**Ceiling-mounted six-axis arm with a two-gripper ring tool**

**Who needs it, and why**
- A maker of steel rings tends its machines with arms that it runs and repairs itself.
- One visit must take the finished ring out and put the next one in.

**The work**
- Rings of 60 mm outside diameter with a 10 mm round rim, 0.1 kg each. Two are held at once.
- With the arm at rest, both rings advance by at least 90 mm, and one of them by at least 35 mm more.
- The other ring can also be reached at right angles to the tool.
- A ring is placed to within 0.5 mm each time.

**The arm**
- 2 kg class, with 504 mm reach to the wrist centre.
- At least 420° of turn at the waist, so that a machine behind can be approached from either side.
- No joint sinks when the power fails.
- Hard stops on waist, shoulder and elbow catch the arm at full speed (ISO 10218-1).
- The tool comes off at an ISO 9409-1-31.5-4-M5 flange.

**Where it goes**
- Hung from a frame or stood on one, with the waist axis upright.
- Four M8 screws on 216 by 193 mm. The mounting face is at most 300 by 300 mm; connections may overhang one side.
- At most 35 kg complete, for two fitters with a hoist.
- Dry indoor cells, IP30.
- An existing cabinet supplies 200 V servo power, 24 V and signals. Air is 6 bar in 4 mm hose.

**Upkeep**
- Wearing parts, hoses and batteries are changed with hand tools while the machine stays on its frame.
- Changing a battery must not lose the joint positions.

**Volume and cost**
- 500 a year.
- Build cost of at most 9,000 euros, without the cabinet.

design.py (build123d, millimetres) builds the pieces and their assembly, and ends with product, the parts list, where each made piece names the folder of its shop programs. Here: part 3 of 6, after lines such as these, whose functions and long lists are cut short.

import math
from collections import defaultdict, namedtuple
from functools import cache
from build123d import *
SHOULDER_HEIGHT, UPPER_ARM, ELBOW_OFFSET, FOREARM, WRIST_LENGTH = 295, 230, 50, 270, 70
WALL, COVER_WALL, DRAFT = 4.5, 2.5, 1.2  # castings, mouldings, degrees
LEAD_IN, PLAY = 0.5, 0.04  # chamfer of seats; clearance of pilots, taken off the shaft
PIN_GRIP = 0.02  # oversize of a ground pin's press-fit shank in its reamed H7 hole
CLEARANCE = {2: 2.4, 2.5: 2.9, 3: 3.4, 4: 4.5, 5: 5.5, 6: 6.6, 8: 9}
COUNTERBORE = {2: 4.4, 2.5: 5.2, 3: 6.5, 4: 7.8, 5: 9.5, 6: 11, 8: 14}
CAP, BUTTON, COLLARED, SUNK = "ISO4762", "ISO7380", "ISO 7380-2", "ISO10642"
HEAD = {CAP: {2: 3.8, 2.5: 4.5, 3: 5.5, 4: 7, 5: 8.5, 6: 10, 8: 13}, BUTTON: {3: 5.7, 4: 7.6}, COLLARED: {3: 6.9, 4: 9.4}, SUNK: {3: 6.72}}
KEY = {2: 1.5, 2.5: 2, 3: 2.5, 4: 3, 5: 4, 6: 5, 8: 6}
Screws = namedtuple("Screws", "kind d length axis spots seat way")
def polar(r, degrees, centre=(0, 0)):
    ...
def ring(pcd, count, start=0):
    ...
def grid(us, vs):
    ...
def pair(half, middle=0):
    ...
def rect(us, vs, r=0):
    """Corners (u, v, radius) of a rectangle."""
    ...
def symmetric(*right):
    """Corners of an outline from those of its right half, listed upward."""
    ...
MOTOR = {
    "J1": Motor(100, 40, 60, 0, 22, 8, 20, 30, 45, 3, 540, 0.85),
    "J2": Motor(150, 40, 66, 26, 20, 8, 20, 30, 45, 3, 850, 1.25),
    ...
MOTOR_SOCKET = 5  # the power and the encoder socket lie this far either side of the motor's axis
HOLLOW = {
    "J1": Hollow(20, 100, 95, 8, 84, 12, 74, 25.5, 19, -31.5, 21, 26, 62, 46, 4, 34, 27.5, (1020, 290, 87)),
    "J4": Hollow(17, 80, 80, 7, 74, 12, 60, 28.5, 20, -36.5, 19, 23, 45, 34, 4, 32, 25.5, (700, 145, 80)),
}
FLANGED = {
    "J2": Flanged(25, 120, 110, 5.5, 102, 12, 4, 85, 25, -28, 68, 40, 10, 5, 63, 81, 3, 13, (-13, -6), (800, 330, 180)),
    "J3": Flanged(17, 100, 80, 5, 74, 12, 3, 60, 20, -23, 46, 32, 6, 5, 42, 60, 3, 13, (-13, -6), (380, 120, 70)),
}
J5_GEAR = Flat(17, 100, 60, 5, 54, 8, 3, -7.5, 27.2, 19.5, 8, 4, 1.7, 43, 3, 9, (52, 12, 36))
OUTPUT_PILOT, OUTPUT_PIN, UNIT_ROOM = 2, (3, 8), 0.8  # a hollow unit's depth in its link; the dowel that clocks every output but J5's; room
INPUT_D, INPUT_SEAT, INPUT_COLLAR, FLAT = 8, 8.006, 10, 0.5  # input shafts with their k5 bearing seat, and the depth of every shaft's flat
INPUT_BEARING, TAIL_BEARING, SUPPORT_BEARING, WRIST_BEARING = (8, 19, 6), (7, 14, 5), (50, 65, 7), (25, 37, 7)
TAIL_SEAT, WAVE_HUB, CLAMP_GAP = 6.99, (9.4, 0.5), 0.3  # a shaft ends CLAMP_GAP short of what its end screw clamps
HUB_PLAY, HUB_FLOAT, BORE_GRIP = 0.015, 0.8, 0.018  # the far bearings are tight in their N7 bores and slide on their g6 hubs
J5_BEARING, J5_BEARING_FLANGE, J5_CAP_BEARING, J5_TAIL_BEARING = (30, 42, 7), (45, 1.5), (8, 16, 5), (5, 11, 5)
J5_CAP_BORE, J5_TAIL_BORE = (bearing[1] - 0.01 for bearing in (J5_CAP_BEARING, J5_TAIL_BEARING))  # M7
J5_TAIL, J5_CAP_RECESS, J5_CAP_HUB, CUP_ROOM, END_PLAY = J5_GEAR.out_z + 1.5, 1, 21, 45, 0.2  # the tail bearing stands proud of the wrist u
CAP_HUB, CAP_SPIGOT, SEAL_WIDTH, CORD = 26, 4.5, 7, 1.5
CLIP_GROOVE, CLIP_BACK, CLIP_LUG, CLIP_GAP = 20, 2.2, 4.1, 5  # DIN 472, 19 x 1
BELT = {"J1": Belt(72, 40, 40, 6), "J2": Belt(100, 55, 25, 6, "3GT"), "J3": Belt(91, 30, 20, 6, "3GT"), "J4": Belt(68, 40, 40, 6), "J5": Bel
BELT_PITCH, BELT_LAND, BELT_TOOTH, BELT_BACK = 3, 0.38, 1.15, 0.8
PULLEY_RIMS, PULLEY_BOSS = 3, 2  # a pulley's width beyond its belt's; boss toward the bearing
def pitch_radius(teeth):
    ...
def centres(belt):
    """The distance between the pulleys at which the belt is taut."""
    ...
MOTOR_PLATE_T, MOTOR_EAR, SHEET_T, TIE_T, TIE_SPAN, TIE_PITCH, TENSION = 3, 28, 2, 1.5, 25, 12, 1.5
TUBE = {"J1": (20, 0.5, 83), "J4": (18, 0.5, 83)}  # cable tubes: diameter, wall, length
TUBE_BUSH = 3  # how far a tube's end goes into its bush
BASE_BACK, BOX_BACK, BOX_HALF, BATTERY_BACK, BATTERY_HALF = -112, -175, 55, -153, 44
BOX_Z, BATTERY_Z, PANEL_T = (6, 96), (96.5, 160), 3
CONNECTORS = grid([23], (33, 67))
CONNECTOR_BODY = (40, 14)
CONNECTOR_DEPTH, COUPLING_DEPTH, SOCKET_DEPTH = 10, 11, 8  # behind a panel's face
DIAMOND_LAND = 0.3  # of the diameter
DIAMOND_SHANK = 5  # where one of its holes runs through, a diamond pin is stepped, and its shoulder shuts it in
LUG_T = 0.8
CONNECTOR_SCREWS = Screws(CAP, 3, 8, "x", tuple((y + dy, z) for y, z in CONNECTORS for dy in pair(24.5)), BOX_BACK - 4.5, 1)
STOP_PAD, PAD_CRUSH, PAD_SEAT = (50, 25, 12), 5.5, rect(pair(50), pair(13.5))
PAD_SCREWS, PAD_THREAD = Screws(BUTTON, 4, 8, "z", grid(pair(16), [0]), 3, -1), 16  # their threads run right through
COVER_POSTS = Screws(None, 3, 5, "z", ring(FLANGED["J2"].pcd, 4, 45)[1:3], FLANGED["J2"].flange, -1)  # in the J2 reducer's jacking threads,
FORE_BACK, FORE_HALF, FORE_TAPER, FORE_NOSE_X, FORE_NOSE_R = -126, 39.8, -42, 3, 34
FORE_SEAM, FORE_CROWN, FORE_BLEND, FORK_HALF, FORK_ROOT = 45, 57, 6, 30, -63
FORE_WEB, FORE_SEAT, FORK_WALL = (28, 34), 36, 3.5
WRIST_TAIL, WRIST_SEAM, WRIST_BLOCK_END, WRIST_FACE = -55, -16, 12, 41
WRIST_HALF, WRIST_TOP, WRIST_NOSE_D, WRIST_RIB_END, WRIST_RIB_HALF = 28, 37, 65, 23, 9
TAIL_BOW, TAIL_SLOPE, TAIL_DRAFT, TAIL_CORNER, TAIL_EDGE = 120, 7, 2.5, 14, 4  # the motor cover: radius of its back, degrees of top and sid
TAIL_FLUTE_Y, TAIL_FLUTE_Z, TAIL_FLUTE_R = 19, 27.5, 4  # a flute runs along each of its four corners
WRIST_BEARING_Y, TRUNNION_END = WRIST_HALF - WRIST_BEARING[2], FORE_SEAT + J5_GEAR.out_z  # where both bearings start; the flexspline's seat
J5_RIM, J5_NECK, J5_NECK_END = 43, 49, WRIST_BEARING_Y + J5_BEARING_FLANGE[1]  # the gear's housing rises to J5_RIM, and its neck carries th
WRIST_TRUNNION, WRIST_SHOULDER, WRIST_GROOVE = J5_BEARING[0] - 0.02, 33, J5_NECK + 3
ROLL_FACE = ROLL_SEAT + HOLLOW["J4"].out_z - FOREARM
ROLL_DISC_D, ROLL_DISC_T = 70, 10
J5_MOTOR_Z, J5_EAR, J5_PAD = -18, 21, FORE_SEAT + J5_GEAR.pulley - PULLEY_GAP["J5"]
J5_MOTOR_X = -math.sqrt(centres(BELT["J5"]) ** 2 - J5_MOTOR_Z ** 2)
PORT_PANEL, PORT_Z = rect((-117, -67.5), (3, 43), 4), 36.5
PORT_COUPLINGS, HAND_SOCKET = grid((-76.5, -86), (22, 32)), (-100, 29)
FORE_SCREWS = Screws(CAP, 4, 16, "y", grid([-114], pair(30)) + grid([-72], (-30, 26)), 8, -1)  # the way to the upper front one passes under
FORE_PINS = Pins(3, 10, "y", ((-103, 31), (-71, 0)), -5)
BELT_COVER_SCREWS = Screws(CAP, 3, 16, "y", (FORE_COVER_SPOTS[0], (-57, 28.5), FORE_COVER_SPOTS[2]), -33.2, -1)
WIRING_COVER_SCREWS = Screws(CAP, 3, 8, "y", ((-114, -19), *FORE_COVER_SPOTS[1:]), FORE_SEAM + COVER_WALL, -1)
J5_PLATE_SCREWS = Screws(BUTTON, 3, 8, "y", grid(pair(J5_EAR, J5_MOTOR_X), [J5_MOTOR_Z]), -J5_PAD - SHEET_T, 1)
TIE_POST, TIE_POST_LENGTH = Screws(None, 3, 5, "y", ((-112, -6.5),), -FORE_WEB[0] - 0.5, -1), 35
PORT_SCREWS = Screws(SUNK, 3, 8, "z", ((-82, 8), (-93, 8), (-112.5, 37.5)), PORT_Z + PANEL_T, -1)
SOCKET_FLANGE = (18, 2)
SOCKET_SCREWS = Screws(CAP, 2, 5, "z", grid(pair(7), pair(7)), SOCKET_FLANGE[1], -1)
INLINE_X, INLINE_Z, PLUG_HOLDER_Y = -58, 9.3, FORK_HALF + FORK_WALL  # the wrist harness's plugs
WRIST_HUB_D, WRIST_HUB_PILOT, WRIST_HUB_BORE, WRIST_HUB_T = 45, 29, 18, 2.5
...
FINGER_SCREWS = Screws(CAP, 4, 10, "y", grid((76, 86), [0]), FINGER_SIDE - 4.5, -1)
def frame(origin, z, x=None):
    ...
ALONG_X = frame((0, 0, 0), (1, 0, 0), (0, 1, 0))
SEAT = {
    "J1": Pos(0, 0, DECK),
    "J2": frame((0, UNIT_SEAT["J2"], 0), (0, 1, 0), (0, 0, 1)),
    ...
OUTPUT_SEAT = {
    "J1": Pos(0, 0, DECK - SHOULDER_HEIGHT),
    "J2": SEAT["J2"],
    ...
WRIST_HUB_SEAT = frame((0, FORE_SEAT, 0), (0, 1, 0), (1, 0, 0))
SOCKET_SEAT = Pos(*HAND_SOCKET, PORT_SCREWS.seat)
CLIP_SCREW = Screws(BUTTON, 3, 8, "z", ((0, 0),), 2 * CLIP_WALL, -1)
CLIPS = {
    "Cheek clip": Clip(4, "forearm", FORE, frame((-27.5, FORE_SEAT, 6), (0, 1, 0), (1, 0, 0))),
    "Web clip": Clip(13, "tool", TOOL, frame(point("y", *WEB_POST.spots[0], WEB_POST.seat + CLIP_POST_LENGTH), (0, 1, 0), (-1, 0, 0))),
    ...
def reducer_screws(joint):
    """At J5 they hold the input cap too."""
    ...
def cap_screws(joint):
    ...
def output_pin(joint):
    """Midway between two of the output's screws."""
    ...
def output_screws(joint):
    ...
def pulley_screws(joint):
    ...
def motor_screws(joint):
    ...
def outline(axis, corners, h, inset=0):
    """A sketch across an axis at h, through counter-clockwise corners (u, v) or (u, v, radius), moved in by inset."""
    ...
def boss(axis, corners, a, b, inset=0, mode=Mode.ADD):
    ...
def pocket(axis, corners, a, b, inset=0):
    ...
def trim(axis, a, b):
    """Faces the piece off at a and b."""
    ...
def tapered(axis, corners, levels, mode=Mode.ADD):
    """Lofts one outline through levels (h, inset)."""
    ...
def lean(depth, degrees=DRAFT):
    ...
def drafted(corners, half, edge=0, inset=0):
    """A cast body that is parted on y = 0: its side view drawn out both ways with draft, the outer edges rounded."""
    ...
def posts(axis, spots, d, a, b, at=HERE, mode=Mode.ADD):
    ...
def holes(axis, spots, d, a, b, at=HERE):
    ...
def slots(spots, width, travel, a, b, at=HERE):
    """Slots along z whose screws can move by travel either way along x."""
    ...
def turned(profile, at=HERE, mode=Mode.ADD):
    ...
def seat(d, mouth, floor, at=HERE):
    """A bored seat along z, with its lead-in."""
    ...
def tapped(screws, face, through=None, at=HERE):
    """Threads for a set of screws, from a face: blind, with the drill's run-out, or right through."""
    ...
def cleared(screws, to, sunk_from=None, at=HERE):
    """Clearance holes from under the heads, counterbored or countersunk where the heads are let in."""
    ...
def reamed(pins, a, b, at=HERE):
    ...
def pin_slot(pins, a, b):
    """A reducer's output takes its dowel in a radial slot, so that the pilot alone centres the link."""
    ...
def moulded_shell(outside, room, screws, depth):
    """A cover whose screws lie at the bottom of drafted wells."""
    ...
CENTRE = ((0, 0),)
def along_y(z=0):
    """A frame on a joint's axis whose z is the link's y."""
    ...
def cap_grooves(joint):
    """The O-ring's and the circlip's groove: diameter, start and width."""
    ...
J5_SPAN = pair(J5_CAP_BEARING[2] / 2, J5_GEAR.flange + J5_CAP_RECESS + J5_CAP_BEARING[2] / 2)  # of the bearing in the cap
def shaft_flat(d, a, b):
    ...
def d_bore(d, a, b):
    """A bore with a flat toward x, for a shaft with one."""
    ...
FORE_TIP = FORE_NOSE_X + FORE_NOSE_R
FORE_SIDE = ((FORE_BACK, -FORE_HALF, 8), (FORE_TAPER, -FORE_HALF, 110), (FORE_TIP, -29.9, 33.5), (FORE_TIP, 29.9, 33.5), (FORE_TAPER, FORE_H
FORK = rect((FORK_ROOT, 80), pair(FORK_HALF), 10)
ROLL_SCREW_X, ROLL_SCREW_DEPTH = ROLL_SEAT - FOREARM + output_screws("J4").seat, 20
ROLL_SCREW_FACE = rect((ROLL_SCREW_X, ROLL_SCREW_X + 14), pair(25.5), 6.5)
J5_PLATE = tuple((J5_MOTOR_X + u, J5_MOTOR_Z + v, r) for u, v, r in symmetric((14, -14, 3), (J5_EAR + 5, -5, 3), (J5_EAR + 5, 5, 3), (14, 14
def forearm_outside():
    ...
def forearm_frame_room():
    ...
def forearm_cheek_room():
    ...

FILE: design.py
def make_forearm_frame():
    unit, screws = HOLLOW["J4"], output_screws("J4")
    with BuildPart() as half:
        add(forearm_outside())
        trim("y", -FORE_SEAM, 0)
        pocket("z", FORK, *pair(50))
        posts("x", CENTRE, ROLL_DISC_D, ROLL_FACE - OUTPUT_PILOT, ROLL_FACE + ROLL_DISC_T)
        posts("y", CENTRE, J5_NECK, -FORK_HALF, -J5_NECK_END)
        add(forearm_frame_room(), mode=Mode.SUBTRACT)
        seat(unit.out_d, ROLL_FACE - OUTPUT_PILOT, ROLL_FACE, ALONG_X)
        holes("x", CENTRE, TUBE["J4"][0] + 0.1, ROLL_FACE, ROLL_FACE + ROLL_DISC_T)
        pocket("y", ROLL_SCREW_FACE, -ROLL_SCREW_DEPTH, ROLL_DISC_D / 2)
        cleared(screws, unit.out_z, at=OUTPUT_SEAT["J4"])
        reamed(output_pin("J4"), unit.out_z, screws.seat, OUTPUT_SEAT["J4"])
        holes("x", [s for s in screws.spots if s[0] < 0], COUNTERBORE[screws.d], FORK_ROOT - 5, FORK_ROOT + 1)  # the driver's way to those screws
        seat(J5_GEAR.od, FORE_SEAM - FORE_SEAT, 0, SEAT["J5"])
        holes("y", CENTRE, CUP_ROOM, -FORE_SEAT, -WRIST_HALF - 1)
        seat(J5_BEARING[1] - BORE_GRIP, -J5_NECK_END, -FORK_HALF, along_y())
        tapped(reducer_screws("J5"), 0, FORK_HALF - FORE_SEAT, SEAT["J5"])
        tapped(J5_PLATE_SCREWS, -J5_PAD, -FORE_WEB[0])
        tapped(TIE_POST, TIE_POST.seat, -FORE_WEB[1])
        holes("y", TIE_POST.spots, COUNTERBORE[4], TIE_POST.seat, -FORE_WEB[0])
        tapped(FORE_SCREWS, 0)
        reamed(FORE_PINS, FORE_PINS.start - 1, 0)
        cleared(BELT_COVER_SCREWS, -FORE_SEAM, 2 - FORE_WEB[0])
    return half.part


def make_forearm_cheek():
    with BuildPart() as half:
        add(forearm_outside())
        trim("y", 0, FORE_SEAM)
        pocket("z", FORK, *pair(50))
        add(forearm_cheek_room(), mode=Mode.SUBTRACT)
        holes("x", CENTRE, ROLL_DISC_D + 1, ROLL_FACE, ROLL_FACE + ROLL_DISC_T + 0.5)
        seat(WRIST_HUB_PILOT, 0, FORK_HALF - FORE_SEAT, WRIST_HUB_SEAT)
        tapped(WRIST_HUB_SCREWS, 0, FORK_HALF - FORE_SEAT, WRIST_HUB_SEAT)
        tapped(CLIP_SCREW, 0, FORK_HALF - FORE_SEAT, CLIPS["Cheek clip"].at)
        cleared(FORE_SCREWS, 0, FORE_SEAM)
        reamed(FORE_PINS, 0, FORE_PINS.length / 2 + 1)
        tapped(WIRING_COVER_SCREWS, FORE_SEAM)
        pocket("z", PORT_PANEL, PORT_Z, FORE_HALF + 1, -0.3)
        tapped(PORT_SCREWS, PORT_Z, PORT_Z - 6)
    return half.part


def forearm_cover_body(side, wall):
    rim, crown = lean(FORE_SEAM), 200
    levels = [(FORE_SEAM - wall, rim + wall), (FORE_SEAM + 3 - wall / 2, rim + wall + 0.15), (FORE_CROWN + 1 - 1.15 * wall, rim + 15.5)]
    with BuildPart() as body:
        tapered("y", FORE_SIDE, [(side * y, inset) for y, inset in levels])
        posts("x", [(side * (FORE_CROWN - crown), 0)], 2 * (crown - wall), FORE_BACK - 1, FORE_TIP + 1, mode=Mode.INTERSECT)
        fillet(max(body.faces(), key=lambda face: side * face.center().Y).edges(), FORE_BLEND - wall)
    return body.part


def make_belt_cover():  # screwed from inside into heat-set inserts: two from the fork, with the wrist turned aside, and one through the wiring cover's opening
    with BuildPart() as room:
        add(forearm_cover_body(-1, COVER_WALL))
        for x, z in BELT_COVER_SCREWS.spots:
            turned([(0, FORE_SEAM), (8, FORE_SEAM), (8.5, FORE_CROWN), (0, FORE_CROWN)], frame((x, 0, z), (0, -1, 0)), Mode.SUBTRACT)
    with BuildPart() as cover:
        add(forearm_cover_body(-1, 0))
        add(room.part, mode=Mode.SUBTRACT)
        holes("y", BELT_COVER_SCREWS.spots, 4, -FORE_SEAM, -FORE_SEAM - 6.5)
    return cover.part


def make_wiring_cover():
    with BuildPart() as cover:
        moulded_shell(forearm_cover_body(1, 0), forearm_cover_body(1, COVER_WALL), WIRING_COVER_SCREWS, 12)
    return cover.part


def make_j5_motor_plate():
    face = frame((J5_MOTOR_X, -J5_PAD, J5_MOTOR_Z), (0, -1, 0), (1, 0, 0))
    with BuildPart() as plate:
        boss("y", J5_PLATE, -J5_PAD, J5_PLATE_SCREWS.seat)
        holes("z", CENTRE, MOTOR["J5"].pilot + 0.3, 0, SHEET_T, face)
        cleared(motor_screws("J5"), 0, at=face)
        slots(grid(pair(J5_EAR), [0]), CLEARANCE[3], 1, 0, SHEET_T, face)
    return plate.part


def make_port_panel():
    with BuildPart() as panel:
        boss("z", PORT_PANEL, PORT_Z, PORT_SCREWS.seat)
        holes("z", PORT_COUPLINGS, 8, PORT_Z, PORT_SCREWS.seat)  # M8 x 1
        holes("z", [HAND_SOCKET], 11, PORT_Z, PORT_SCREWS.seat)
        tapped(SOCKET_SCREWS, 0, -PANEL_T, SOCKET_SEAT)
        cleared(PORT_SCREWS, PORT_Z)
    return panel.part


# ================================================================ wrist
@cache
def wrist_outside():
    back, r = WRIST_SEAM - WRIST_LIP_HEIGHT, WRIST_BOSS_D / 2 + lean(WRIST_HALF)
    with BuildPart() as body:
        posts("x", CENTRE, WRIST_NOSE_D, 0, WRIST_FACE + 6)
        trim("y", *pair(WRIST_HALF))
        add(drafted(rect((back, WRIST_BLOCK_END), pair(WRIST_TOP + lean(WRIST_HALF)), 2), WRIST_HALF))
        add(drafted(rect((0, WRIST_RIB_END), pair(WRIST_TOP), 2), WRIST_RIB_HALF))
        turned([(0, -WRIST_HALF), (WRIST_BOSS_D, -WRIST_HALF), (2 * r, 0), (WRIST_BOSS_D, WRIST_HALF), (0, WRIST_HALF)], along_y())
    return body.part


@cache
def wrist_room():
    with BuildPart() as room:
        boss("x", WRIST_ROOM, WRIST_TAIL, J6_MOTOR_FACE)
        turned([(0, WRIST_TAIL), (76, WRIST_TAIL), (76, 1), (55, 9), (55, 18), (45, 23), (0, 23)], ALONG_X, Mode.INTERSECT)
    return room.part


def make_wrist_housing():
    _, outer, width = WRIST_BEARING
    with BuildPart() as wrist:
        add(wrist_outside())
        trim("x", WRIST_TAIL, WRIST_FACE)
        for side in (-1, 1):
            pocket("z", rect((WRIST_TAIL, WRIST_SEAM), pair(FORK_HALF)), side * WRIST_EAR_HALF, side * 2 * WRIST_TOP)
        for lip in WRIST_LIPS:
            boss("x", lip, WRIST_SEAM - WRIST_LIP_HEIGHT, WRIST_SEAM)
        add(wrist_room(), mode=Mode.SUBTRACT)
        holes("y", CENTRE, WRIST_GROOVE, -WRIST_HALF, 1 - WRIST_BEARING_Y)
        turned([(0, -TRUNNION_END), (WRIST_TRUNNION, -TRUNNION_END, LEAD_IN), (WRIST_TRUNNION, -WRIST_BEARING_Y), (WRIST_SHOULDER, -WRIST_BEARING_Y),
                (WRIST_SHOULDER, 1 - WRIST_BEARING_Y), (0, 1 - WRIST_BEARING_Y)], along_y())
        seat(J5_TAIL_BORE, J5_GEAR.out_z, J5_TAIL - J5_TAIL_BEARING[2], OUTPUT_SEAT["J5"])
        holes("z", CENTRE, J5_TAIL_BEARING[1] - 2, J5_TAIL, J5_TAIL - J5_TAIL_BEARING[2] - 1, OUTPUT_SEAT["J5"])
        tapped(output_screws("J5"), J5_GEAR.out_z, at=OUTPUT_SEAT["J5"])
        seat(outer - BORE_GRIP, WRIST_HALF, WRIST_HALF - width, along_y())
        holes("y", CENTRE, outer - 4, WRIST_HALF - width - 3, WRIST_HALF)
        seat(J6_BODY, WRIST_FACE, J6_PILOT_FLOOR, ALONG_X)
        holes("x", CENTRE, *J6_MOTOR_WAY, J6_MOTOR_FACE)
        tapped(J6_SCREWS, WRIST_FACE, at=ALONG_X)
        tapped(WRIST_COVER_SCREWS, WRIST_SEAM)
    return wrist.part


def wrist_cover_body(wall):
    """The outside, or with a wall the room inside. The lower flutes end on the flanges that the screws bear on."""
    back, half, top = WRIST_TAIL - 1, WRIST_HALF - wall, WRIST_TOP - wall
    depth = WRIST_SEAM - back
    with BuildPart() as body:
        loft([outline("x", rect(pair(half - lean(d, TAIL_DRAFT)), pair(top - lean(d, TAIL_SLOPE))), WRIST_SEAM - d) for d in (0, depth)], ruled=True)
        posts("z", [(WRIST_TAIL + TAIL_BOW, 0)], 2 * (TAIL_BOW - wall), *pair(2 * WRIST_TOP), mode=Mode.INTERSECT)
        fillet(body.edges().sort_by(Axis.X)[:2], TAIL_CORNER - wall)
        fillet([e for e in body.edges() if abs(e.center().Y) > half / 2 and e.center().X < WRIST_SEAM - 1], TAIL_EDGE - wall)
        for y, z in grid((-1, 1), (-1, 1)):
            flute = rect(sorted((y * TAIL_FLUTE_Y, y * 2 * WRIST_HALF)), sorted((z * TAIL_FLUTE_Z, z * 2 * WRIST_TOP)), TAIL_FLUTE_R)
            end = WRIST_COVER_SCREWS.seat if z < 0 and not wall else WRIST_SEAM
            tapered("x", flute, [(end, -wall), (back, -wall - lean(depth))], Mode.SUBTRACT)
    return body.part


def wrist_cover_shell():
    with BuildPart() as cover:
        add(wrist_cover_body(0))
        add(wrist_cover_body(COVER_WALL), mode=Mode.SUBTRACT)
        cleared(WRIST_COVER_SCREWS, WRIST_SEAM)
    return cover.part


def wrist_ear_room():
    with BuildPart() as room:
        posts("y", CENTRE, WRIST_BOSS_D + 2, *pair(FORK_HALF))
        trim("z", *pair(WRIST_EAR_HALF + 0.3))
    return room.part


def make_wrist_cover():  # over the J6 motor
    with BuildPart() as cover:
        add(wrist_cover_shell())
        add(wrist_ear_room(), mode=Mode.SUBTRACT)
    return cover.part


J6_ADAPTER_PROFILE = [(MOTOR["J6"].pilot, J6_ADAPTER_END), (MOTOR["J6"].pilot, J6_MOTOR_FACE, 0.3), (J6_BODY - 0.4, J6_MOTOR_FACE, 0.2), (J6_BODY - 0.4, J6_BACK),
                      (J6_CUP - PLAY, J6_BACK), (J6_CUP - PLAY, J6_ADAPTER_END, LEAD_IN)]
FLANGE_PROFILE = [(FLANGE_RECESS, WRIST_LENGTH, LEAD_IN), (FLANGE_RECESS, WRIST_LENGTH - FLANGE_RECESS_DEPTH), (0, WRIST_LENGTH - FLANGE_RECESS_DEPTH), (0, J6_OUT - OUTPUT_PILOT),
                  (FLANGE_PILOT - PLAY, J6_OUT - OUTPUT_PILOT, 0.3), (FLANGE_PILOT - PLAY, J6_OUT), (FLANGE_SPIGOT, J6_OUT, LEAD_IN), (FLANGE_SPIGOT, WRIST_LENGTH, LEAD_IN)]


def make_j6_motor_adapter():  # its faces and screws are bedded in liquid gasket
    with BuildPart() as adapter:
        turned(J6_ADAPTER_PROFILE)
        cleared(J6_ADAPTER_SCREWS, J6_BACK)
        cleared(motor_screws("J6"), 0, 7, Pos(0, 0, J6_MOTOR_FACE))
    return adapter.part


def make_tool_flange():
    with BuildPart() as flange:
        turned(FLANGE_PROFILE)
        cleared(FLANGE_SCREWS, J6_OUT)
        holes("z", FLANGE_SCREWS.spots, FLANGE_WELL, FLANGE_SCREWS.seat, WRIST_LENGTH)
        reamed(J6_PIN, J6_OUT, WRIST_LENGTH)
        holes("z", ADAPTER_SCREWS.spots, ADAPTER_SCREWS.d, J6_OUT, WRIST_LENGTH)
        holes("z", FLANGE_PIN.spots, FLANGE_PIN.d, WRIST_LENGTH - 7, WRIST_LENGTH)
    return flange.part


# ================================================================ tool
def clipped(half, low, high=HOUSING_Z[1]):
    """A section across the tool with its two upper corners clipped."""
    return symmetric((half, low), (half, high - TOOL_CLIP), (half - TOOL_CLIP, high))


def both_sides(ys, zs, r):
    return [rect(sorted(side * y for y in ys), zs, r) for side in (-1, 1)]


def make_tool_adapter():
    r, top = ADAPTER_COLLAR[0] / 2, HOUSING_Z[1]
    with BuildPart() as adapter:
        boss("x", symmetric((0, -2), (ADAPTER_HALF, 4), (ADAPTER_HALF, top - TOOL_CLIP), (ADAPTER_HALF - TOOL_CLIP, top)), 0, ADAPTER_T)
        posts("x", CENTRE, 2 * r, 0, ADAPTER_T)
        fillet([edge for edge in adapter.edges().filter_by(Axis.X) if abs(abs(edge.center().Y) - r) < 1 and edge.center().Z > 0.1], 5)
        posts("x", CENTRE, 2 * r, -ADAPTER_COLLAR[1], 0)
        seat(FLANGE_D, -ADAPTER_COLLAR[1], 0, ALONG_X)  # on the ISO 9409-1 spigot
        cleared(ADAPTER_SCREWS, 0)
        reamed(FLANGE_PIN, 0, ADAPTER_T)
        tapped(SPACER_SCREWS, ADAPTER_T)
        pocket("x", rect(pair(42), (37, 52), 7), 3, ADAPTER_T)
    return adapter.part


def make_spacer_block():
    with BuildPart() as block:
        boss("x", clipped(ADAPTER_HALF, SPACER_LOW), ADAPTER_T, SPACER_END)
        pocket("x", rect(pair(42), (37, 52), 7), ADAPTER_T, SPACER_END)
        cleared(SPACER_SCREWS, ADAPTER_T)
    return block.part


def make_backplate():
    with BuildPart() as plate:
        boss("x", clipped(ADAPTER_HALF, SPACER_LOW), SPACER_END, HOUSING_X[0])
        cleared(SPACER_SCREWS, SPACER_END, HOUSING_X[0])
        cleared(WEB_REAR_SCREWS, HOUSING_X[0], SPACER_END)
    return plate.part


def web_blank():
    with BuildPart() as web:
        boss("y", rect(HOUSING_X, (FLOOR_TOP, WEB_TOP)), *pair(WEB_T / 2, WEB_Y))
        for x in (73, 123, 173, 223):
            pocket("y", rect(pair(20, x), (FLOOR_TOP + 8, WEB_TOP - 8), 8), *pair(WEB_T / 2, WEB_Y))
    return web.part


def make_web():  # joins the backplate to the front plate
    with BuildPart() as web:
        add(web_blank())
        tapped(WEB_REAR_SCREWS, HOUSING_X[0])
        tapped(WEB_FRONT_SCREWS, HOUSING_X[1])
        tapped(FLOOR_SCREWS, FLOOR_TOP)
        tapped(WEB_POST, WEB_POST.seat, WEB_POST.seat - WEB_T)
    return web.part


CHANNEL = tuple((*corner, 2 * HOUSING_T) for corner in clipped(HOUSING_HALF, FLOOR_TOP))


def make_channel_cover():
    with BuildPart() as cover:
        boss("x", CHANNEL, *HOUSING_X)
        pocket("x", CHANNEL, *HOUSING_X, HOUSING_T)
        pocket("x", rect(pair(HOUSING_HALF - HOUSING_LIP), pair(3, FLOOR_TOP)), *HOUSING_X)
        pocket("z", rect(LIP_NOTCH, pair(HOUSING_HALF - HOUSING_LIP + LIP_NOTCH_DEPTH)), FLOOR_TOP, FLOOR_TOP + HOUSING_T)
        holes("z", CHANNEL_SCREWS.spots, CLINCH_HOLE, FLOOR_TOP, FLOOR_TOP + HOUSING_T)
    return cover.part


def make_housing_floor():
    with BuildPart() as floor:
        boss("z", rect(HOUSING_X, pair(HOUSING_HALF)), HOUSING_Z[0], FLOOR_TOP)
        for window in (rect((46, 174), (30, 92), 10), rect((108, 174), (-92, -30), 10)):
            pocket("z", window, HOUSING_Z[0], FLOOR_TOP)
        pocket("z", VALVE_FOOT, HOUSING_Z[0], FLOOR_TOP, -0.5)
        slots(grid([FLOOR_TIE_X], pair(3.5)), 3, 1.5, HOUSING_Z[0], FLOOR_TOP)
        for screws in (FLOOR_SCREWS, CHANNEL_SCREWS, VALVE_SCREWS, IO_SCREWS):
            cleared(screws, FLOOR_TOP)
    return floor.part


def make_front_plate():
    back = HOUSING_X[1]
    with BuildPart() as plate:
        boss("x", clipped(HOUSING_HALF, HOUSING_Z[0]), back, FRONT_END)
        for y, z in GUIDES:
            seat(SLEEVE_D + 0.2, FRONT_END, back, Pos(0, y, z) * ALONG_X)  # clears the M25 x 1.5
        holes("x", [(0, GUIDE_Z)], 16.5, back, FRONT_END)  # for the ISO 6432 nose
        for recess in both_sides((30, 66), (32, 61), 7):
            pocket("x", recess, back, FRONT_END - 2.5)
        cleared(WEB_FRONT_SCREWS, back, FRONT_END)
        tapped(FOOT_PLATE_SCREWS, HOUSING_Z[0])
    return plate.part


def make_foot_plate():
    back, half, top = HOUSING_X[1], HOUSING_HALF, HOUSING_Z[0]
    with BuildPart() as plate:
        boss("z", ((back, -half), (FOOT_PLATE_END - 10, -half), (FOOT_PLATE_END, 10 - half), (FOOT_PLATE_END, half - 10), (FOOT_PLATE_END - 10, half), (back, half)), top - FOOT_PLATE_T, top)
        for y in (-68, 0, 68):
            pocket("z", rect((FRONT_END + 2, FOOT_PLATE_END - 5), pair(32, y), 9), top - FOOT_PLATE_T, top - 2)
        cleared(FOOT_PLATE_SCREWS, top, top - FOOT_PLATE_T)
    return plate.part


SLEEVE_PROFILE = [(GUIDE_BUSH[1], SLEEVE_HEAD[1], LEAD_IN), (GUIDE_BUSH[1], SLEEVE_HEAD[1] - GUIDE_BUSH[2]), (17, SLEEVE_HEAD[1] - GUIDE_BUSH[2]), (17, SLEEVE_START + GUIDE_BUSH[2]),
                  (GUIDE_BUSH[1], SLEEVE_START + GUIDE_BUSH[2]), (GUIDE_BUSH[1], SLEEVE_START, LEAD_IN), (SLEEVE_TUBE, SLEEVE_START, 0.3), (SLEEVE_TUBE, SLEEVE_THREAD[0]),
                  (SLEEVE_D, SLEEVE_THREAD[0], 1), (SLEEVE_D, 0), (SLEEVE_HEAD[0], 0), (*SLEEVE_HEAD, 1)]
ROD_LENGTH, ROD_FLATS, ROD_SPANNER = BAR_X[0] - ROD_START, (-18, -10), 14
ROD_PROFILE = [(0, 0), (0, -ROD_LENGTH), (ROD_D - ROD_PLAY, -ROD_LENGTH, 1), (ROD_D - ROD_PLAY, 0, LEAD_IN)]


def make_guide_sleeve():
    with BuildPart() as sleeve:
        turned(SLEEVE_PROFILE)
    return sleeve.part


def make_guide_rod():  # hard-anodised aluminium, to spare the wrist
    with BuildPart() as rod:
        turned(ROD_PROFILE)
        for flat in both_sides((ROD_SPANNER / 2, ROD_D), ROD_FLATS, 0):
            pocket("x", flat, *pair(ROD_D))
        tapped(ROD_SCREWS._replace(axis="z", spots=CENTRE), BAR_X[0], at=Pos(0, 0, -BAR_X[0]))
    return rod.part


def make_crossbar():
    (low, high), half, left, right = BAR_Z, BAR_HALF, BRACKET_Y[1], TABLE_PLATE_Y[0]
    with BuildPart() as bar:
        boss("x", ((7 - half, low), (half - 7, low), (half, low + 7), (half, high), (right + 2, high), (right - 2, high - BAR_STEP, 7), (left + 4, high - BAR_STEP, 7), (left, high), (-half, high), (-half, low + 7)), *BAR_X)
        for recess in both_sides((9, 64), (low + 4, high - 8), 7):
            pocket("x", recess, BAR_X[0] + 2.5, BAR_X[1])
        cleared(ROD_SCREWS, BAR_X[0], BAR_X[1])
        holes("x", [(0, GUIDE_Z)], 6, *BAR_X)  # M6
        cleared(BRACKET_SCREWS, BAR_X[1], BAR_X[0])
        reamed(BRACKET_PINS, *BAR_X)
        cleared(GUSSET_SCREWS, BAR_X[0], BAR_X[1])
        tapped(TABLE_PLATE_SCREWS, high)
        tapped(BAR_POST, low)
        for clip in ("Middle clip", "Table clip"):
            tapped(CLIP_SCREW, 0, at=CLIPS[clip].at)
    return bar.part

def make_swing_bracket():
    (x, z), roof, ear = SWING_AXIS, BRACKET_ROOF, (BAR_X[0], 2 * TRUNNION[0] - BAR_X[0] - 3)
    with BuildPart() as bracket:
        boss("y", ((BAR_X[1], 60), (BRACKET_FOOT - 3, 60), (BRACKET_FOOT, 63), (BRACKET_FOOT, BRACKET_TOP), (BAR_X[0], BRACKET_TOP), (BAR_X[0], roof), (BAR_X[1], roof)), *BRACKET_Y)
        back, low, front = x - SWING_BLOCK[0], z - SWING_BLOCK[0], x + SWING_BLOCK[1]
        boss("y", ((BRACKET_FOOT, roof), (back, roof), (back, low), (front, low), (front, BRACKET_TOP), (BRACKET_FOOT, BRACKET_TOP)), BRACKET_Y[0], BRACKET_ARM)
        top = TRUNNION[1] + 11
        for y in pair(TRUNNION_HALF + EAR_T / 2, SWING_CYLINDER_Y):
            boss("y", ((ear[0], BRACKET_TOP), (ear[1], BRACKET_TOP), (ear[1], top - 4), (ear[1] - 4, top), (ear[0] + 4, top), (ear[0], top - 4)), *pair(EAR_T / 2, y))
        holes("y", [TRUNNION], 5, *BRACKET_Y)
        holes("y", [SWING_AXIS], SWING_BUSH[1], *BRACKET_Y)
        tapped(BRACKET_SCREWS, BAR_X[1], BRACKET_FOOT)
        for pin, d in zip(BRACKET_PINS.spots, (BRACKET_PINS.d, DIAMOND_SHANK)):
            turned([(0, 0), (d, 0), (d, 7), (0, 7 + 0.3 * d)], Pos(BAR_X[1], *pin) * ALONG_X, Mode.SUBTRACT)
        tapped(SENSOR_SCREWS, BRACKET_TOP, roof)
        tapped(CLIP_SCREW, 0, at=CLIPS["Swing clip"].at)
        tapped(STOP_BLOCK_SCREWS, low, z)
    return bracket.part


def make_stop_block():  # it straddles the swing bracket from below, with a lug for a stop screw on each side of the crank
    (x, z), (near, far), (behind, ahead), stem = SWING_AXIS, STOP_LUG, SWING_BLOCK, 15
    back, bar, face, tip = STOP_BLOCK_SCREWS.spots[0][1] - 6, BRACKET_ARM - 9, BRACKET_ARM - 2, CRANK_Y[1]
    plan = symmetric((stem, back, 2), (stem, bar, 6.5), (far, bar, 2), (far, tip), (near, tip), (near, face, 2.1))
    with BuildPart() as block:
        boss("z", [(x + u, *rest) for u, *rest in plan], *STOP_BLOCK_Z)
        pocket("y", rect((x - behind - PLAY, x + ahead + PLAY), (z - behind, z)), back, face)
        cleared(STOP_BLOCK_SCREWS, z, STOP_BLOCK_Z[0])
        holes("x", [SWING_STOP], SWING_STOP_SCREW[0], *pair(far, x))
    return block.part


SWING_FLAT = GRIPPER_Z - GRIPPER_BODY[2] / 2 - SWING_AXIS[1]
SWING_PROFILE = [(0, CRANK_Y[1]), (0, SWING_HEAD_Y[0]), (SWING_HEAD_D, SWING_HEAD_Y[0], LEAD_IN), (SWING_HEAD_D, SWING_HEAD_Y[1], LEAD_IN), (SWING_BUSH[0] - ROD_PLAY, SWING_HEAD_Y[1]),
                 (SWING_BUSH[0] - ROD_PLAY, CRANK_Y[0], 0.2), (SWING_END_D - 0.02, CRANK_Y[0]), (SWING_END_D - 0.02, CRANK_Y[1], 0.3)]


def make_swing_shaft():  # along z, its flat toward x
    with BuildPart() as shaft:
        turned(SWING_PROFILE)
        pocket("z", rect((SWING_FLAT, SWING_HEAD_D), pair(SWING_HEAD_D)), *pair(GRIPPER_BODY[1] / 2 + 0.2, SWING_GRIPPER_Y))
        holes("x", [(0, SWING_GRIPPER_Y + y) for _, y in GRIPPER_HOLES], GRIPPER_BODY_SCREWS.d, -SWING_HEAD_D, SWING_FLAT)
        reamed(CRANK_CROSS_PIN, *pair(SWING_END_D))
    return shaft.part


CRANK_HUB = 8.5


def make_crank():  # in the swing shaft's frame; each flank of its square heel meets one stop screw
    v, u = polar(CRANK_R, CRANK_ANGLE)
    with BuildPart() as crank:
        boss("z", ((-CRANK_HEEL, -CRANK_HEEL, 1.5), (CRANK_HUB, -CRANK_HEEL, 10), (CRANK_HUB, CRANK_HUB, 4), (-CRANK_HEEL, CRANK_HUB, 10)), *CRANK_Y)
        holes("z", CENTRE, SWING_END_D, *CRANK_Y)
        holes("z", [(u, v)], 4, *CRANK_Y)  # M4
        reamed(CRANK_CROSS_PIN, -CRANK_HEEL, CRANK_HUB)
    return crank.part


def make_gusset():
    back, top = TABLE_PLATE_X[0], BAR_Z[1]
    with BuildPart() as gusset:
        boss("y", ((back, top), (back, top - 9), (BAR_X[0] - 14, 36), (BAR_X[0], 36), (BAR_X[0], top)), *GUSSET_Y)
        tapped(GUSSET_SCREWS, BAR_X[0])
        tapped(TABLE_PLATE_SCREWS, top)
    return gusset.part


def make_table_plate():
    with BuildPart() as plate:
        boss("z", rect(TABLE_PLATE_X, TABLE_PLATE_Y, 1), BAR_Z[1], TABLE_BASE)
        pocket("z", rect((238, 308), (86, 100), 6.5), BAR_Z[1], TABLE_BASE)
        cleared(TABLE_PLATE_SCREWS, BAR_Z[1], TABLE_BASE)
        tapped(TABLE_SCREWS, TABLE_BASE, BAR_Z[1])
    return plate.part


TABLE_GRIPPER = Pos(CARRIER_X[1], TABLE_Y, GRIPPER_Z)
SWING_GRIPPER = Pos(SWING_AXIS[0] - GRIPPER_HOLES[0][0], SWING_GRIPPER_Y, GRIPPER_Z)


def make_carrier():
    (back, front), (left, right) = CARRIER_X, pair(CARRIER_HALF, TABLE_Y)
    with BuildPart() as carrier:
        boss("z", ((back + 2, left), (front, left), (front, right), (back + 2, right), (back, right - 2), (back, left + 2)), TABLE_TOP, CARRIER_TOP)
        boss("z", rect((CARRIER_LEG, front), (left, right)), GRIPPER_Z - 13, TABLE_TOP)
        cleared(CARRIER_SCREWS, TABLE_TOP, CARRIER_TOP)
        reamed(CARRIER_PIN, TABLE_TOP, CARRIER_TOP)
        cleared(GRIPPER_BACK_SCREWS, 0, CARRIER_LEG - front, TABLE_GRIPPER)
    return carrier.part


RING_R = (RING_D - RING_RIM) / 2


def make_finger():  # the curved vee behind the tip takes the ring's rim, so that the ring cannot roll in it
    face, deep = FINGER_FACE, GROOVE_DEPTH
    with BuildPart() as finger:
        boss("z", ((70, FINGER_ROOT), (93, FINGER_ROOT, 3.2), (101, face), (114, face), (114, 11), (103, FINGER_SIDE), (70, FINGER_SIDE)), *pair(FINGER_T / 2))
        turned([(2 * (RING_R - deep), face), (2 * (RING_R + deep), face), (2 * RING_R, face + deep)], Pos(GROOVE_X + RING_R, 0, 0) * along_y(), Mode.SUBTRACT)
        cleared(FINGER_SCREWS, FINGER_ROOT, FINGER_SIDE)
    return finger.part


# ================================================================ bought parts
def hexagon(across):
    return ring(across / math.cos(math.radians(30)), 6)


@cache
def make_screw(kind, d, length):
    head = HEAD[kind][d]
    top, key = (d, KEY[d]) if kind == CAP else (0 if kind == SUNK else 0.55 * d, 0.65 * d)
    dome = [(d, 0), (head, 0), (head, d / 8), (0.8 * head, 0.38 * d), (0.9 * d, top)]
    crown = {CAP: [(d, 0), (head, 0), (head, top, d / 10)], SUNK: [(d, (d - head) / 2), (head, 0)]}.get(kind, dome)
    with BuildPart() as screw:
        turned([(0, -length), (d, -length, 0.12 * d), *crown, (0, top)])
        pocket("z", hexagon(key), top - 0.45 * d, top)
    return screw.part


def make_set_screw(d, length):
    with BuildPart() as screw:
        turned([(0, -length), (d, -length, 0.12 * d), (d, 0), (0, 0)])
        pocket("z", hexagon(d / 2), -d / 2, 0)
    return screw.part


def make_shoulder_screw(shoulder):  # 5 mm, M4
    with BuildPart() as screw:
        turned([(0, -5), (4, -5, 0.4), (4, 0), (4.96, 0), (4.96, shoulder), (9, shoulder), (9, shoulder + 3.5, 0.4), (0, shoulder + 3.5)])
        pocket("z", hexagon(3), shoulder + 1, shoulder + 3.5)
    return screw.part


def make_stop_pad():
    length, width, t = STOP_PAD
    with BuildPart() as pad:
        boss("z", rect(pair(length / 2), pair(width / 2), 2), 0, t)
        cleared(PAD_SCREWS, 0, t)
    return pad.part


def make_dowel(pins):
    with BuildPart() as pin:
        turned([(0, 0), (pins.d, 0, 0.4), (pins.d, pins.length, 0.4), (0, pins.length)])
    return pin.part


def make_diamond_pin(pins, seat):  # its head is relieved along x, toward the round pin
    r, land, shank, head, neck = pins.d / 2, DIAMOND_LAND * pins.d / 2, seat + PIN_GRIP, pins.d - PLAY, pins.length / 2
    with BuildPart() as pin:
        turned([(0, 0), (shank, 0, 0.3), (shank, neck), (head, neck), (head, pins.length, LEAD_IN), (0, pins.length)])
        for side in (-1, 1):
            pocket("z", [(side * u, side * v) for u, v in ((land, r), (0.8 * r, 0), (land, -r), (pins.d, -r), (pins.d, r))], neck, pins.length)
    return pin.part


def make_standoff(length, stud):
    with BuildPart() as post:
        boss("z", hexagon(5.5), 0, length)
        posts("z", CENTRE, 3, -stud, 0)
        holes("z", CENTRE, 3, max(length - 7, 1), length)
    return post.part


def make_ring(bore, outside, width):
    with BuildPart() as plain:
        turned([(bore, 0), (outside, 0, 0.2), (outside, width, 0.2), (bore, width)])
    return plain.part


def make_inner_ring(bore, outside, width):
    return make_ring(bore, bore + 0.32 * (outside - bore), width)


def make_outer_ring(bore, outside, width):
    return make_ring(bore + 0.32 * (outside - bore) + 0.4, outside, width)


def make_flanged_outer_ring():
    with BuildPart() as race:
        add([make_outer_ring(*J5_BEARING), make_ring(J5_BEARING[1] - 1, *J5_BEARING_FLANGE)])
    return race.part


def make_circlip():
    r = CLIP_GROOVE / 2
    with BuildPart() as clip:
        add(make_ring(CLIP_GROOVE - 2 * CLIP_BACK, CLIP_GROOVE, 1))
        lugs = [polar(r - CLIP_LUG / 2 - 0.2, a) for a in pair(34)]
        posts("z", lugs, CLIP_LUG - 0.5, 0, 1)
        holes("z", lugs, 2, 0, 1)
        pocket("z", rect((0, r), pair(CLIP_GAP / 2)), 0, 1)
    return clip.part


def make_lip_seal(d, outside, width):
    with BuildPart() as seal:
        turned([(d + 0.6, width), (d - 0.2, 1), (d + 0.6, 0), (d + 2, 0), (d + 2, 3), (outside - 2, 3), (outside - 2, 0), (outside, 0), (outside, width)])
    return seal.part


def make_o_ring(joint):
    with BuildPart() as cord:
        Torus((cap_grooves(joint)[0][0] + CORD) / 2, CORD / 2)
    return cord.part


def motor_back(motor):
    return -motor.stator - motor.brake - motor.encoder


def motor_section(motor):
    half, clip = motor.frame / 2, {40: 3, 28: 3, 25: 4}[motor.frame]
    return symmetric((half - clip, -half), (half, clip - half), (half, half - clip), (half - clip, half))


def make_stator(joint):
    motor = MOTOR[joint]
    with BuildPart() as stator:
        boss("z", motor_section(motor), -motor.stator, 0)
        posts("z", CENTRE, motor.pilot - 0.02, 0, 2)
        holes("z", CENTRE, motor.frame / 2 + 1, 4 - motor.stator, -9)
        holes("z", CENTRE, motor.shaft + 0.2, -motor.stator, 2)
        holes("z", motor_screws(joint).spots, motor.screw, -7.5, 0)
    return stator.part


def make_rotor(joint):
    motor = MOTOR[joint]
    with BuildPart() as rotor:
        posts("z", CENTRE, motor.shaft, -motor.stator - motor.brake - 3, motor.reach)
        posts("z", CENTRE, motor.frame / 2, 4.3 - motor.stator, -9.3)
        shaft_flat(motor.shaft, 5, motor.reach)
        if joint == "J6":  # a collar and an end thread for the wave generator
            posts("z", CENTRE, J6_COLLAR, 2.5, J6_WAVE[0] - J6_MOTOR_FACE)
            holes("z", CENTRE, J6_END_SCREW.d, motor.reach - 7, motor.reach)
    return rotor.part


def make_brake(joint):
    motor = MOTOR[joint]
    with BuildPart() as brake:
        boss("z", motor_section(motor), -motor.stator - motor.brake, -motor.stator, 0.3)
        holes("z", CENTRE, motor.shaft + 0.2, motor_back(motor), 0)
    return brake.part


def make_encoder(joint):
    motor = MOTOR[joint]
    back = motor_back(motor)
    with BuildPart() as encoder:
        boss("z", motor_section(motor), back, back + motor.encoder, 0.6)
        holes("z", CENTRE, motor.shaft + 1, back + motor.encoder - 4, 0)
        for x in pair(MOTOR_SOCKET) if joint in BELT else ():  # the J6 motor comes with leads
            pocket("z", rect(pair(2.8, x), pair(7.2)), back, back + 4.6)
    return encoder.part


def make_hollow_housing(joint):
    unit = HOLLOW[joint]
    top = unit.out_z - OUTPUT_PILOT - 0.5
    with BuildPart() as case:
        turned([(unit.shaft + 0.9, -unit.depth), (unit.body, -unit.depth, 0.8), (unit.body, 0), (unit.od, 0), (unit.od, unit.flange), (unit.body, unit.flange),
                (unit.body, top, 0.8), (unit.out_d + 0.9, top), (unit.out_d + 0.9, 2), (unit.shaft + 0.9, 2)])
        cleared(reducer_screws(joint), 0)
    return case.part


def make_hollow_output(joint):
    unit = HOLLOW[joint]
    with BuildPart() as disc:
        turned([(unit.shaft + 0.9, 2.3), (unit.out_d, 2.3), (unit.out_d, unit.out_z, 0.2), (unit.shaft + 0.9, unit.out_z)])
        holes("z", output_screws(joint).spots, unit.out_m, unit.out_z - 6.5, unit.out_z)
        pin_slot(output_pin(joint), output_pin(joint).start, unit.out_z)
    return disc.part


def make_hollow_input(joint):
    unit = HOLLOW[joint]
    with BuildPart() as shaft:
        turned([(unit.bore, unit.in_z), (unit.in_d, unit.in_z, 0.3), (unit.in_d, -unit.depth - 0.4), (unit.shaft, -unit.depth - 0.4), (unit.shaft, unit.out_z - 0.5), (unit.bore, unit.out_z - 0.5)])
        holes("z", pulley_screws(joint).spots, 3, unit.in_z, unit.in_z + 4.5)
    return shaft.part


def make_flanged_housing(joint):
    unit = FLANGED[joint]
    with BuildPart() as case:
        turned([(unit.out_d + 0.4, -unit.nose), (unit.body, -unit.nose, 0.8), (unit.body, 0), (unit.od, 0), (unit.od, unit.flange), (unit.cup, unit.flange, LEAD_IN),
                (unit.cup, unit.wave[0] - 0.3), (unit.out_d + 0.4, unit.wave[0] - 0.3)])
        cleared(reducer_screws(joint), 0)
        holes("z", cap_screws(joint).spots, 3, unit.flange - 7, unit.flange)
        if joint == "J2":
            tapped(COVER_POSTS, unit.flange, 0)
    return case.part


def make_flanged_output(joint):
    unit = FLANGED[joint]
    with BuildPart() as disc:
        turned([(TAIL_BEARING[1], unit.out_z, LEAD_IN), (unit.out_d, unit.out_z, 0.3), (unit.out_d, unit.wave[0] - 0.5), (TAIL_BEARING[1], unit.wave[0] - 0.5)])
        pin_slot(output_pin(joint), unit.out_z, unit.out_z + OUTPUT_PIN[1] / 2)
        holes("z", output_screws(joint).spots, unit.out_m, unit.out_z, unit.wave[0] - 0.7)
    return disc.part


def make_circular_spline():
    with BuildPart() as spline:
        add(make_ring(J5_GEAR.cup + 0.2, J5_GEAR.od, J5_GEAR.flange))
        cleared(reducer_screws("J5"), 0)
    return spline.part


def make_flexspline():
    unit, floor = J5_GEAR, output_screws("J5").seat
    with BuildPart() as cup:
        turned([(J5_TAIL_BEARING[1], unit.out_z, 0.3), (unit.out_d, unit.out_z), (unit.out_d, floor - 0.3), (unit.cup, floor - 0.3), (unit.cup, unit.flange),
                (unit.cup - 0.6, unit.flange), (unit.cup - 0.6, floor), (J5_TAIL_BEARING[1], floor)])
        cleared(output_screws("J5"), unit.out_z)
    return cup.part


def make_wave_generator(d, bore, a, b, hub=0):
    with BuildPart() as cam:
        posts("z", CENTRE, d, a, b)
        posts("z", CENTRE, WAVE_HUB[0], a - hub, b)
        d_bore(bore, a - hub, b)
    return cam.part


def make_j6_housing():
    with BuildPart() as case:
        turned([(J6_CUP, J6_BACK), (J6_BODY, J6_BACK, LEAD_IN), (J6_BODY, WRIST_FACE), (J6_RING_D, WRIST_FACE, 0.3), (J6_RING_D, J6_RING_END, 0.3), (J6_OUT_D + 0.4, J6_RING_END),
                (J6_OUT_D + 0.4, J6_WAVE[1] + 0.3), (J6_CUP, J6_WAVE[1] + 0.3)])
        cleared(J6_SCREWS, WRIST_FACE, J6_RING_END)
        holes("z", J6_ADAPTER_SCREWS.spots, J6_ADAPTER_SCREWS.d, J6_BACK, J6_BACK + 6)
        holes("x", WRIST_POST.spots, COUNTERBORE[4], WRIST_POST.seat, J6_RING_D / 2)
        tapped(WRIST_POST, WRIST_POST.seat)
    return case.part


def make_j6_output():
    back, floor = J6_WAVE[1] + 0.5, J6_OUT - OUTPUT_PILOT - CLAMP_GAP
    with BuildPart() as disc:
        turned([(9, back), (J6_OUT_D, back), (J6_OUT_D, J6_OUT, 0.3), (FLANGE_PILOT, J6_OUT, 0.3), (FLANGE_PILOT, floor), (9, floor)])
        holes("z", FLANGE_SCREWS.spots, FLANGE_SCREWS.d, J6_OUT - 7.8, J6_OUT)
        pin_slot(J6_PIN, J6_PIN.start, J6_OUT)
    return disc.part


def belt_point(belt, s, h):
    """The point s along the belt, clockwise from the top of the driven pulley, and h outside the pitch line."""
    r1, r2, c = pitch_radius(belt.driven), pitch_radius(belt.driver), centres(belt)
    a = math.asin((r1 - r2) / c)
    run, wrap = c * math.cos(a), r2 * (math.pi - 2 * a)
    s %= belt.teeth * BELT_PITCH
    if s < run:
        return (r1 + h) * math.sin(a) + s * math.cos(a), (r1 + h) * math.cos(a) - s * math.sin(a)
    if s < run + wrap:
        return polar(r2 + h, math.degrees(math.pi / 2 - a - (s - run) / r2), (c, 0))
    s -= run + wrap
    if s < run:
        return c + (r2 + h) * math.sin(a) - s * math.cos(a), -(r2 + h) * math.cos(a) - s * math.sin(a)
    return polar(r1 + h, math.degrees(a - math.pi / 2 - (s - run) / r1))


def make_belt(belt):
    tooth = ((-1, 0), (-0.5, BELT_TOOTH), (0.5, BELT_TOOTH), (1, 0))
    with BuildPart() as loop:
        boss("z", [belt_point(belt, -k * BELT_PITCH, BELT_BACK) for k in range(belt.teeth)], 0, belt.width)
        pocket("z", [belt_point(belt, -(k + 0.5) * BELT_PITCH - u, -BELT_LAND - h) for k in range(belt.teeth) for u, h in tooth], 0, belt.width)
    return loop.part


def pulley_blank(teeth, belt_width, driven):
    """The two pulleys of a drive have one flange each, on opposite sides, so that they slide into the belt."""
    r, width = pitch_radius(teeth) - BELT_LAND, belt_width + PULLEY_RIMS
    groove = ((-1.05, 0), (-0.7, 1.28), (0.7, 1.28), (1.05, 0))
    boss("z", [polar(r - h, 360 * k / teeth + math.degrees(u / r)) for k in range(teeth) for u, h in groove], *((0, width - 1) if driven else (1, width)))
    posts("z", CENTRE, 2 * r + 3.6, *((width - 1, width) if driven else (0, 1)))
    return width


def make_motor_pulley(belt, bore):
    with BuildPart() as pulley:
        width = pulley_blank(belt.driver, belt.width, False)
        d_bore(bore, 0, width)
        holes("x", [(0, width / 2)], 3, 0, pitch_radius(belt.driver))
    return pulley.part


def make_input_pulley(belt):
    with BuildPart() as pulley:
        width = pulley_blank(belt.driven, belt.width, True)
        posts("z", CENTRE, INPUT_COLLAR + 1, -PULLEY_BOSS, 0)
        holes("z", CENTRE, INPUT_D, -PULLEY_BOSS, 0)
        d_bore(INPUT_D, 0, width)
    return pulley.part


def make_recessed_pulley(belt):  # it reaches over the J5 cap's hub, so that the belt pulls close to the bearing
    with BuildPart() as pulley:
        width, start = pulley_blank(belt.driven, belt.width, True), J5_SPAN[1] - J5_GEAR.pulley
        holes("z", CENTRE, J5_CAP_HUB + 1, 0, start + 1.5)
        posts("z", CENTRE, INPUT_COLLAR + 0.5, start, width)
        d_bore(INPUT_D, 0, width)
    return pulley.part


def make_hollow_pulley(joint):
    unit = HOLLOW[joint]
    with BuildPart() as pulley:
        width = pulley_blank(BELT[joint].driven, BELT[joint].width, True)
        turned([(unit.in_d, width), (unit.in_d + 4, width), (unit.in_d + 4, width + 2.5), (unit.in_d, width + 2.5, 0.3)])
        holes("z", CENTRE, unit.bore, 0, width)
        holes("z", pulley_screws(joint).spots, CLEARANCE[3], 0, width)
    return pulley.part


SIGNAL_ROWS = pair(3.4)
POWER_CAVITIES, SIGNAL_CAVITIES = [rect(pair(18.8), pair(3.8))], [rect(pair(half), pair(2.7, y)) for half, y in zip((16.2, 12.2), SIGNAL_ROWS)]


def make_main_connector(cavities):  # z = 0 on the panel's outer face
    with BuildPart() as socket:
        boss("z", rect(pair(29), pair(13), 6), 0, 8)
        boss("z", rect(pair(15.5), pair(10), 7), 8, 15)
        pocket("z", rect(pair(15.5), pair(10), 7), 6, 15, 2)
        boss("z", rect(pair(CONNECTOR_BODY[0] / 2), pair(CONNECTOR_BODY[1] / 2), 2), -CONNECTOR_DEPTH, 0)
        for cavity in cavities:
            pocket("z", cavity, -CONNECTOR_DEPTH, 6.5 - CONNECTOR_DEPTH)
        for y, _ in CONNECTOR_SCREWS.spots[:2]:
            cleared(Screws(CAP, 3, 8, "z", [(y - CONNECTORS[0][0], 0)], BOX_BACK - CONNECTOR_SCREWS.seat, -1), 0, 8)
    return socket.part


def make_coupling(height, hose=4):  # push-in at both ends, M8 x 1
    with BuildPart() as union:
        turned([(2.5, -5), (4, -5), (4, -COUPLING_DEPTH), (6.8, -COUPLING_DEPTH), (6.8, -PANEL_T), (8, -PANEL_T), (8, 0), (9, 0), (9, height - 1.5), (6, height - 1.5), (6, height - 0.8),
                (8, height - 0.8), (8, height), (hose, height), (hose, -3), (2.5, -3)])
    return union.part


def make_round_socket(height):  # M12 x 1
    with BuildPart() as socket:
        turned([(0, -SOCKET_DEPTH), (10.5, -SOCKET_DEPTH), (10.5, -PANEL_T), (12, -PANEL_T), (12, 0), (17, 0), (17, height / 2, 0.5), (13, height / 2), (13, height), (10, height), (10, 0), (0, 0)])
        pocket("z", rect(pair(4.5), pair(2.2)), -SOCKET_DEPTH, 3.1 - SOCKET_DEPTH)
    return socket.part


def make_flanged_socket(height):
    side, t = SOCKET_FLANGE
    with BuildPart() as socket:
        boss("z", rect(pair(side / 2), pair(side / 2), 2), 0, t)
        turned([(0, -SOCKET_DEPTH), (10.5, -SOCKET_DEPTH), (10.5, 0), (15.5, 0), (15.5, height - 3, 0.5), (13, height - 3), (13, height), (0, height)])
        holes("z", CENTRE, 10, 0, height)
        pocket("z", rect(pair(4.5), pair(2.2)), -SOCKET_DEPTH, 3.1 - SOCKET_DEPTH)
        cleared(SOCKET_SCREWS, 0)
    return socket.part


def make_lock_washer(d):  # DIN 6798 A, under a screw's head; the ring lug lies below it on bare metal
    with BuildPart() as washer:
        turned([(d + 0.3, -LUG_T), (2 * d, -LUG_T), (2 * d, 0), (d + 0.3, 0)])
    return washer.part


def make_plug_holder():
    with BuildPart() as holder:
        boss("x", rect((PLUG_HOLDER_Y, PLUG_HOLDER_Y + 7), pair(2 * INLINE_Z + 1)), INLINE_X - 4, INLINE_X + 12)
        pocket("x", rect((PLUG_HOLDER_Y + 1, PLUG_HOLDER_Y + 7), pair(2 * INLINE_Z - 0.2)), INLINE_X - 4, INLINE_X + 12)
    return holder.part


def make_clinch_nut():
    with BuildPart() as nut:
        turned([(3, -0.9), (CLINCH_HOLE, -0.9), (CLINCH_HOLE, 0), (6.3, 0), (6.3, 1.5), (3, 1.5)])
    return nut.part


def make_tube_bush(joint):  # z = 0 on the tube's cut end, off which its flared mouth keeps the harness
    d, wall, _ = TUBE[joint]
    with BuildPart() as bush:
        turned([(d + 0.1, -TUBE_BUSH), (d + 3, -TUBE_BUSH), (d + 3, 2.5), (d - 2 * wall, 2.5, 1.4), (d - 2 * wall, 0), (d + 0.1, 0)])
    return bush.part


def make_insert():
    with BuildPart() as insert:
        turned([(3, -4), (4, -4), (4, 0), (3, 0)])
    return insert.part

def make_slide_body():
    end = SLIDE_EYE - SLIDE_PIVOT  # rear cap's face
    with BuildPart() as body:
        with Locations((0, 0, -SLIDE_CAP / 2), (0, 0, end + SLIDE_CAP / 2)):
            Cylinder(SLIDE_D / 2, SLIDE_CAP)
        chamfer(body.edges(), 0.5)
        with Locations((0, 0, end / 2)):
            Cylinder(SLIDE_TUBE / 2, -end - SLIDE_CAP)
        with Locations((0, 0, -SLIDE_CAP + 1), (0, 0, end + SLIDE_CAP - 1)):
            Cylinder(SLIDE_TUBE / 2 + 0.5, 4)  # barrel rolled into the caps
        with Locations((0, 0, SLIDE_BF / 2)):
            Cylinder(SLIDE_BE / 2, SLIDE_BF)
        chamfer(body.edges().group_by(Axis.Z)[-1], SLIDE_BP * 0.6)
        with Locations((0, 0, end - SLIDE_EYE / 2)):
            Box(SLIDE_EW, 2 * SLIDE_EYE, SLIDE_EYE)
        with Locations(Location((0, 0, -SLIDE_PIVOT), (0, 90, 0))):
            Cylinder(SLIDE_EYE, SLIDE_EW)
            Cylinder(SLIDE_CD / 2, 2 * SLIDE_EW, mode=Mode.SUBTRACT)
        with Locations((0, 0, end / 2)):
            Cylinder(SLIDE_BORE / 2, -end - 2 * SLIDE_CAP, mode=Mode.SUBTRACT)
        with Locations((0, 0, SLIDE_BF - SLIDE_CAP)):
            Cylinder(SLIDE_ROD / 2 + 0.1, 2 * SLIDE_BF, mode=Mode.SUBTRACT)
        with Locations(Location((0, SLIDE_D / 2, -SLIDE_CAP / 2), (90, 0, 0)), Location((0, SLIDE_D / 2, end + SLIDE_CAP / 2), (90, 0, 0))):
            Cylinder(SLIDE_PORT / 2, 10, mode=Mode.SUBTRACT)
        for z in SLIDE_SWITCHES:
            boss("z", rect((-SLIDE_TUBE / 2 - 5, -SLIDE_BORE / 2 - 0.2), pair(3)), *pair(8, z))
    return body.part


def make_slide_rod():
    low = SLIDE_EYE - SLIDE_PIVOT + SLIDE_CAP + 0.1
    with BuildPart() as rod:
        with Locations((0, 0, low)):
            Cylinder(SLIDE_BORE / 2 - 0.1, -SLIDE_CAP - SLIDE_STROKE - low - 0.1, align=(Align.CENTER, Align.CENTER, Align.MIN))  # piston
            Cylinder(SLIDE_ROD / 2, SLIDE_WF - low, align=(Align.CENTER, Align.CENTER, Align.MIN))
        flat = SLIDE_WF - SLIDE_BF - 0.5
        with Locations((SLIDE_SW, 0, SLIDE_WF - flat / 2), (-SLIDE_SW, 0, SLIDE_WF - flat / 2)):
            Box(SLIDE_SW, SLIDE_ROD, flat, mode=Mode.SUBTRACT)  # spanner flats
        with Locations((0, 0, SLIDE_WF + SLIDE_AM / 2)):
            Cylinder(SLIDE_KK / 2, SLIDE_AM)
        chamfer(rod.edges().group_by(Axis.Z)[-1], SLIDE_PITCH * 0.6)
    return rod.part


def make_piston(bore, rod, back, thick, end):
    with BuildPart() as piston:
        turned([(0, back), (bore - 0.1, back), (bore - 0.1, back + thick), (rod, back + thick), (rod, end, 0.4), (0, end)])
    return piston.part


FLOW_MOUTH = (14, 0, 4.5)


def make_flow_control():  # M5 elbow
    reach, *branch = FLOW_MOUTH
    with BuildPart() as valve:
        turned([(0, -3.5), (5, -3.5), (5, 0), (8.5, 0), (8.5, 8.5), (4, 8.5), (4, 9.5), (6, 9.5), (6, 11.5), (0, 11.5)])
        posts("x", [branch], 7.5, 0, reach)
        holes("x", [branch], TOOL_HOSE, 5, reach)
        holes("x", [branch], 2, 0, 5)
        holes("z", CENTRE, 2.2, -3.5, 6)
    return valve.part


CONTROLLER_MOUTH = (14, 0, 8)
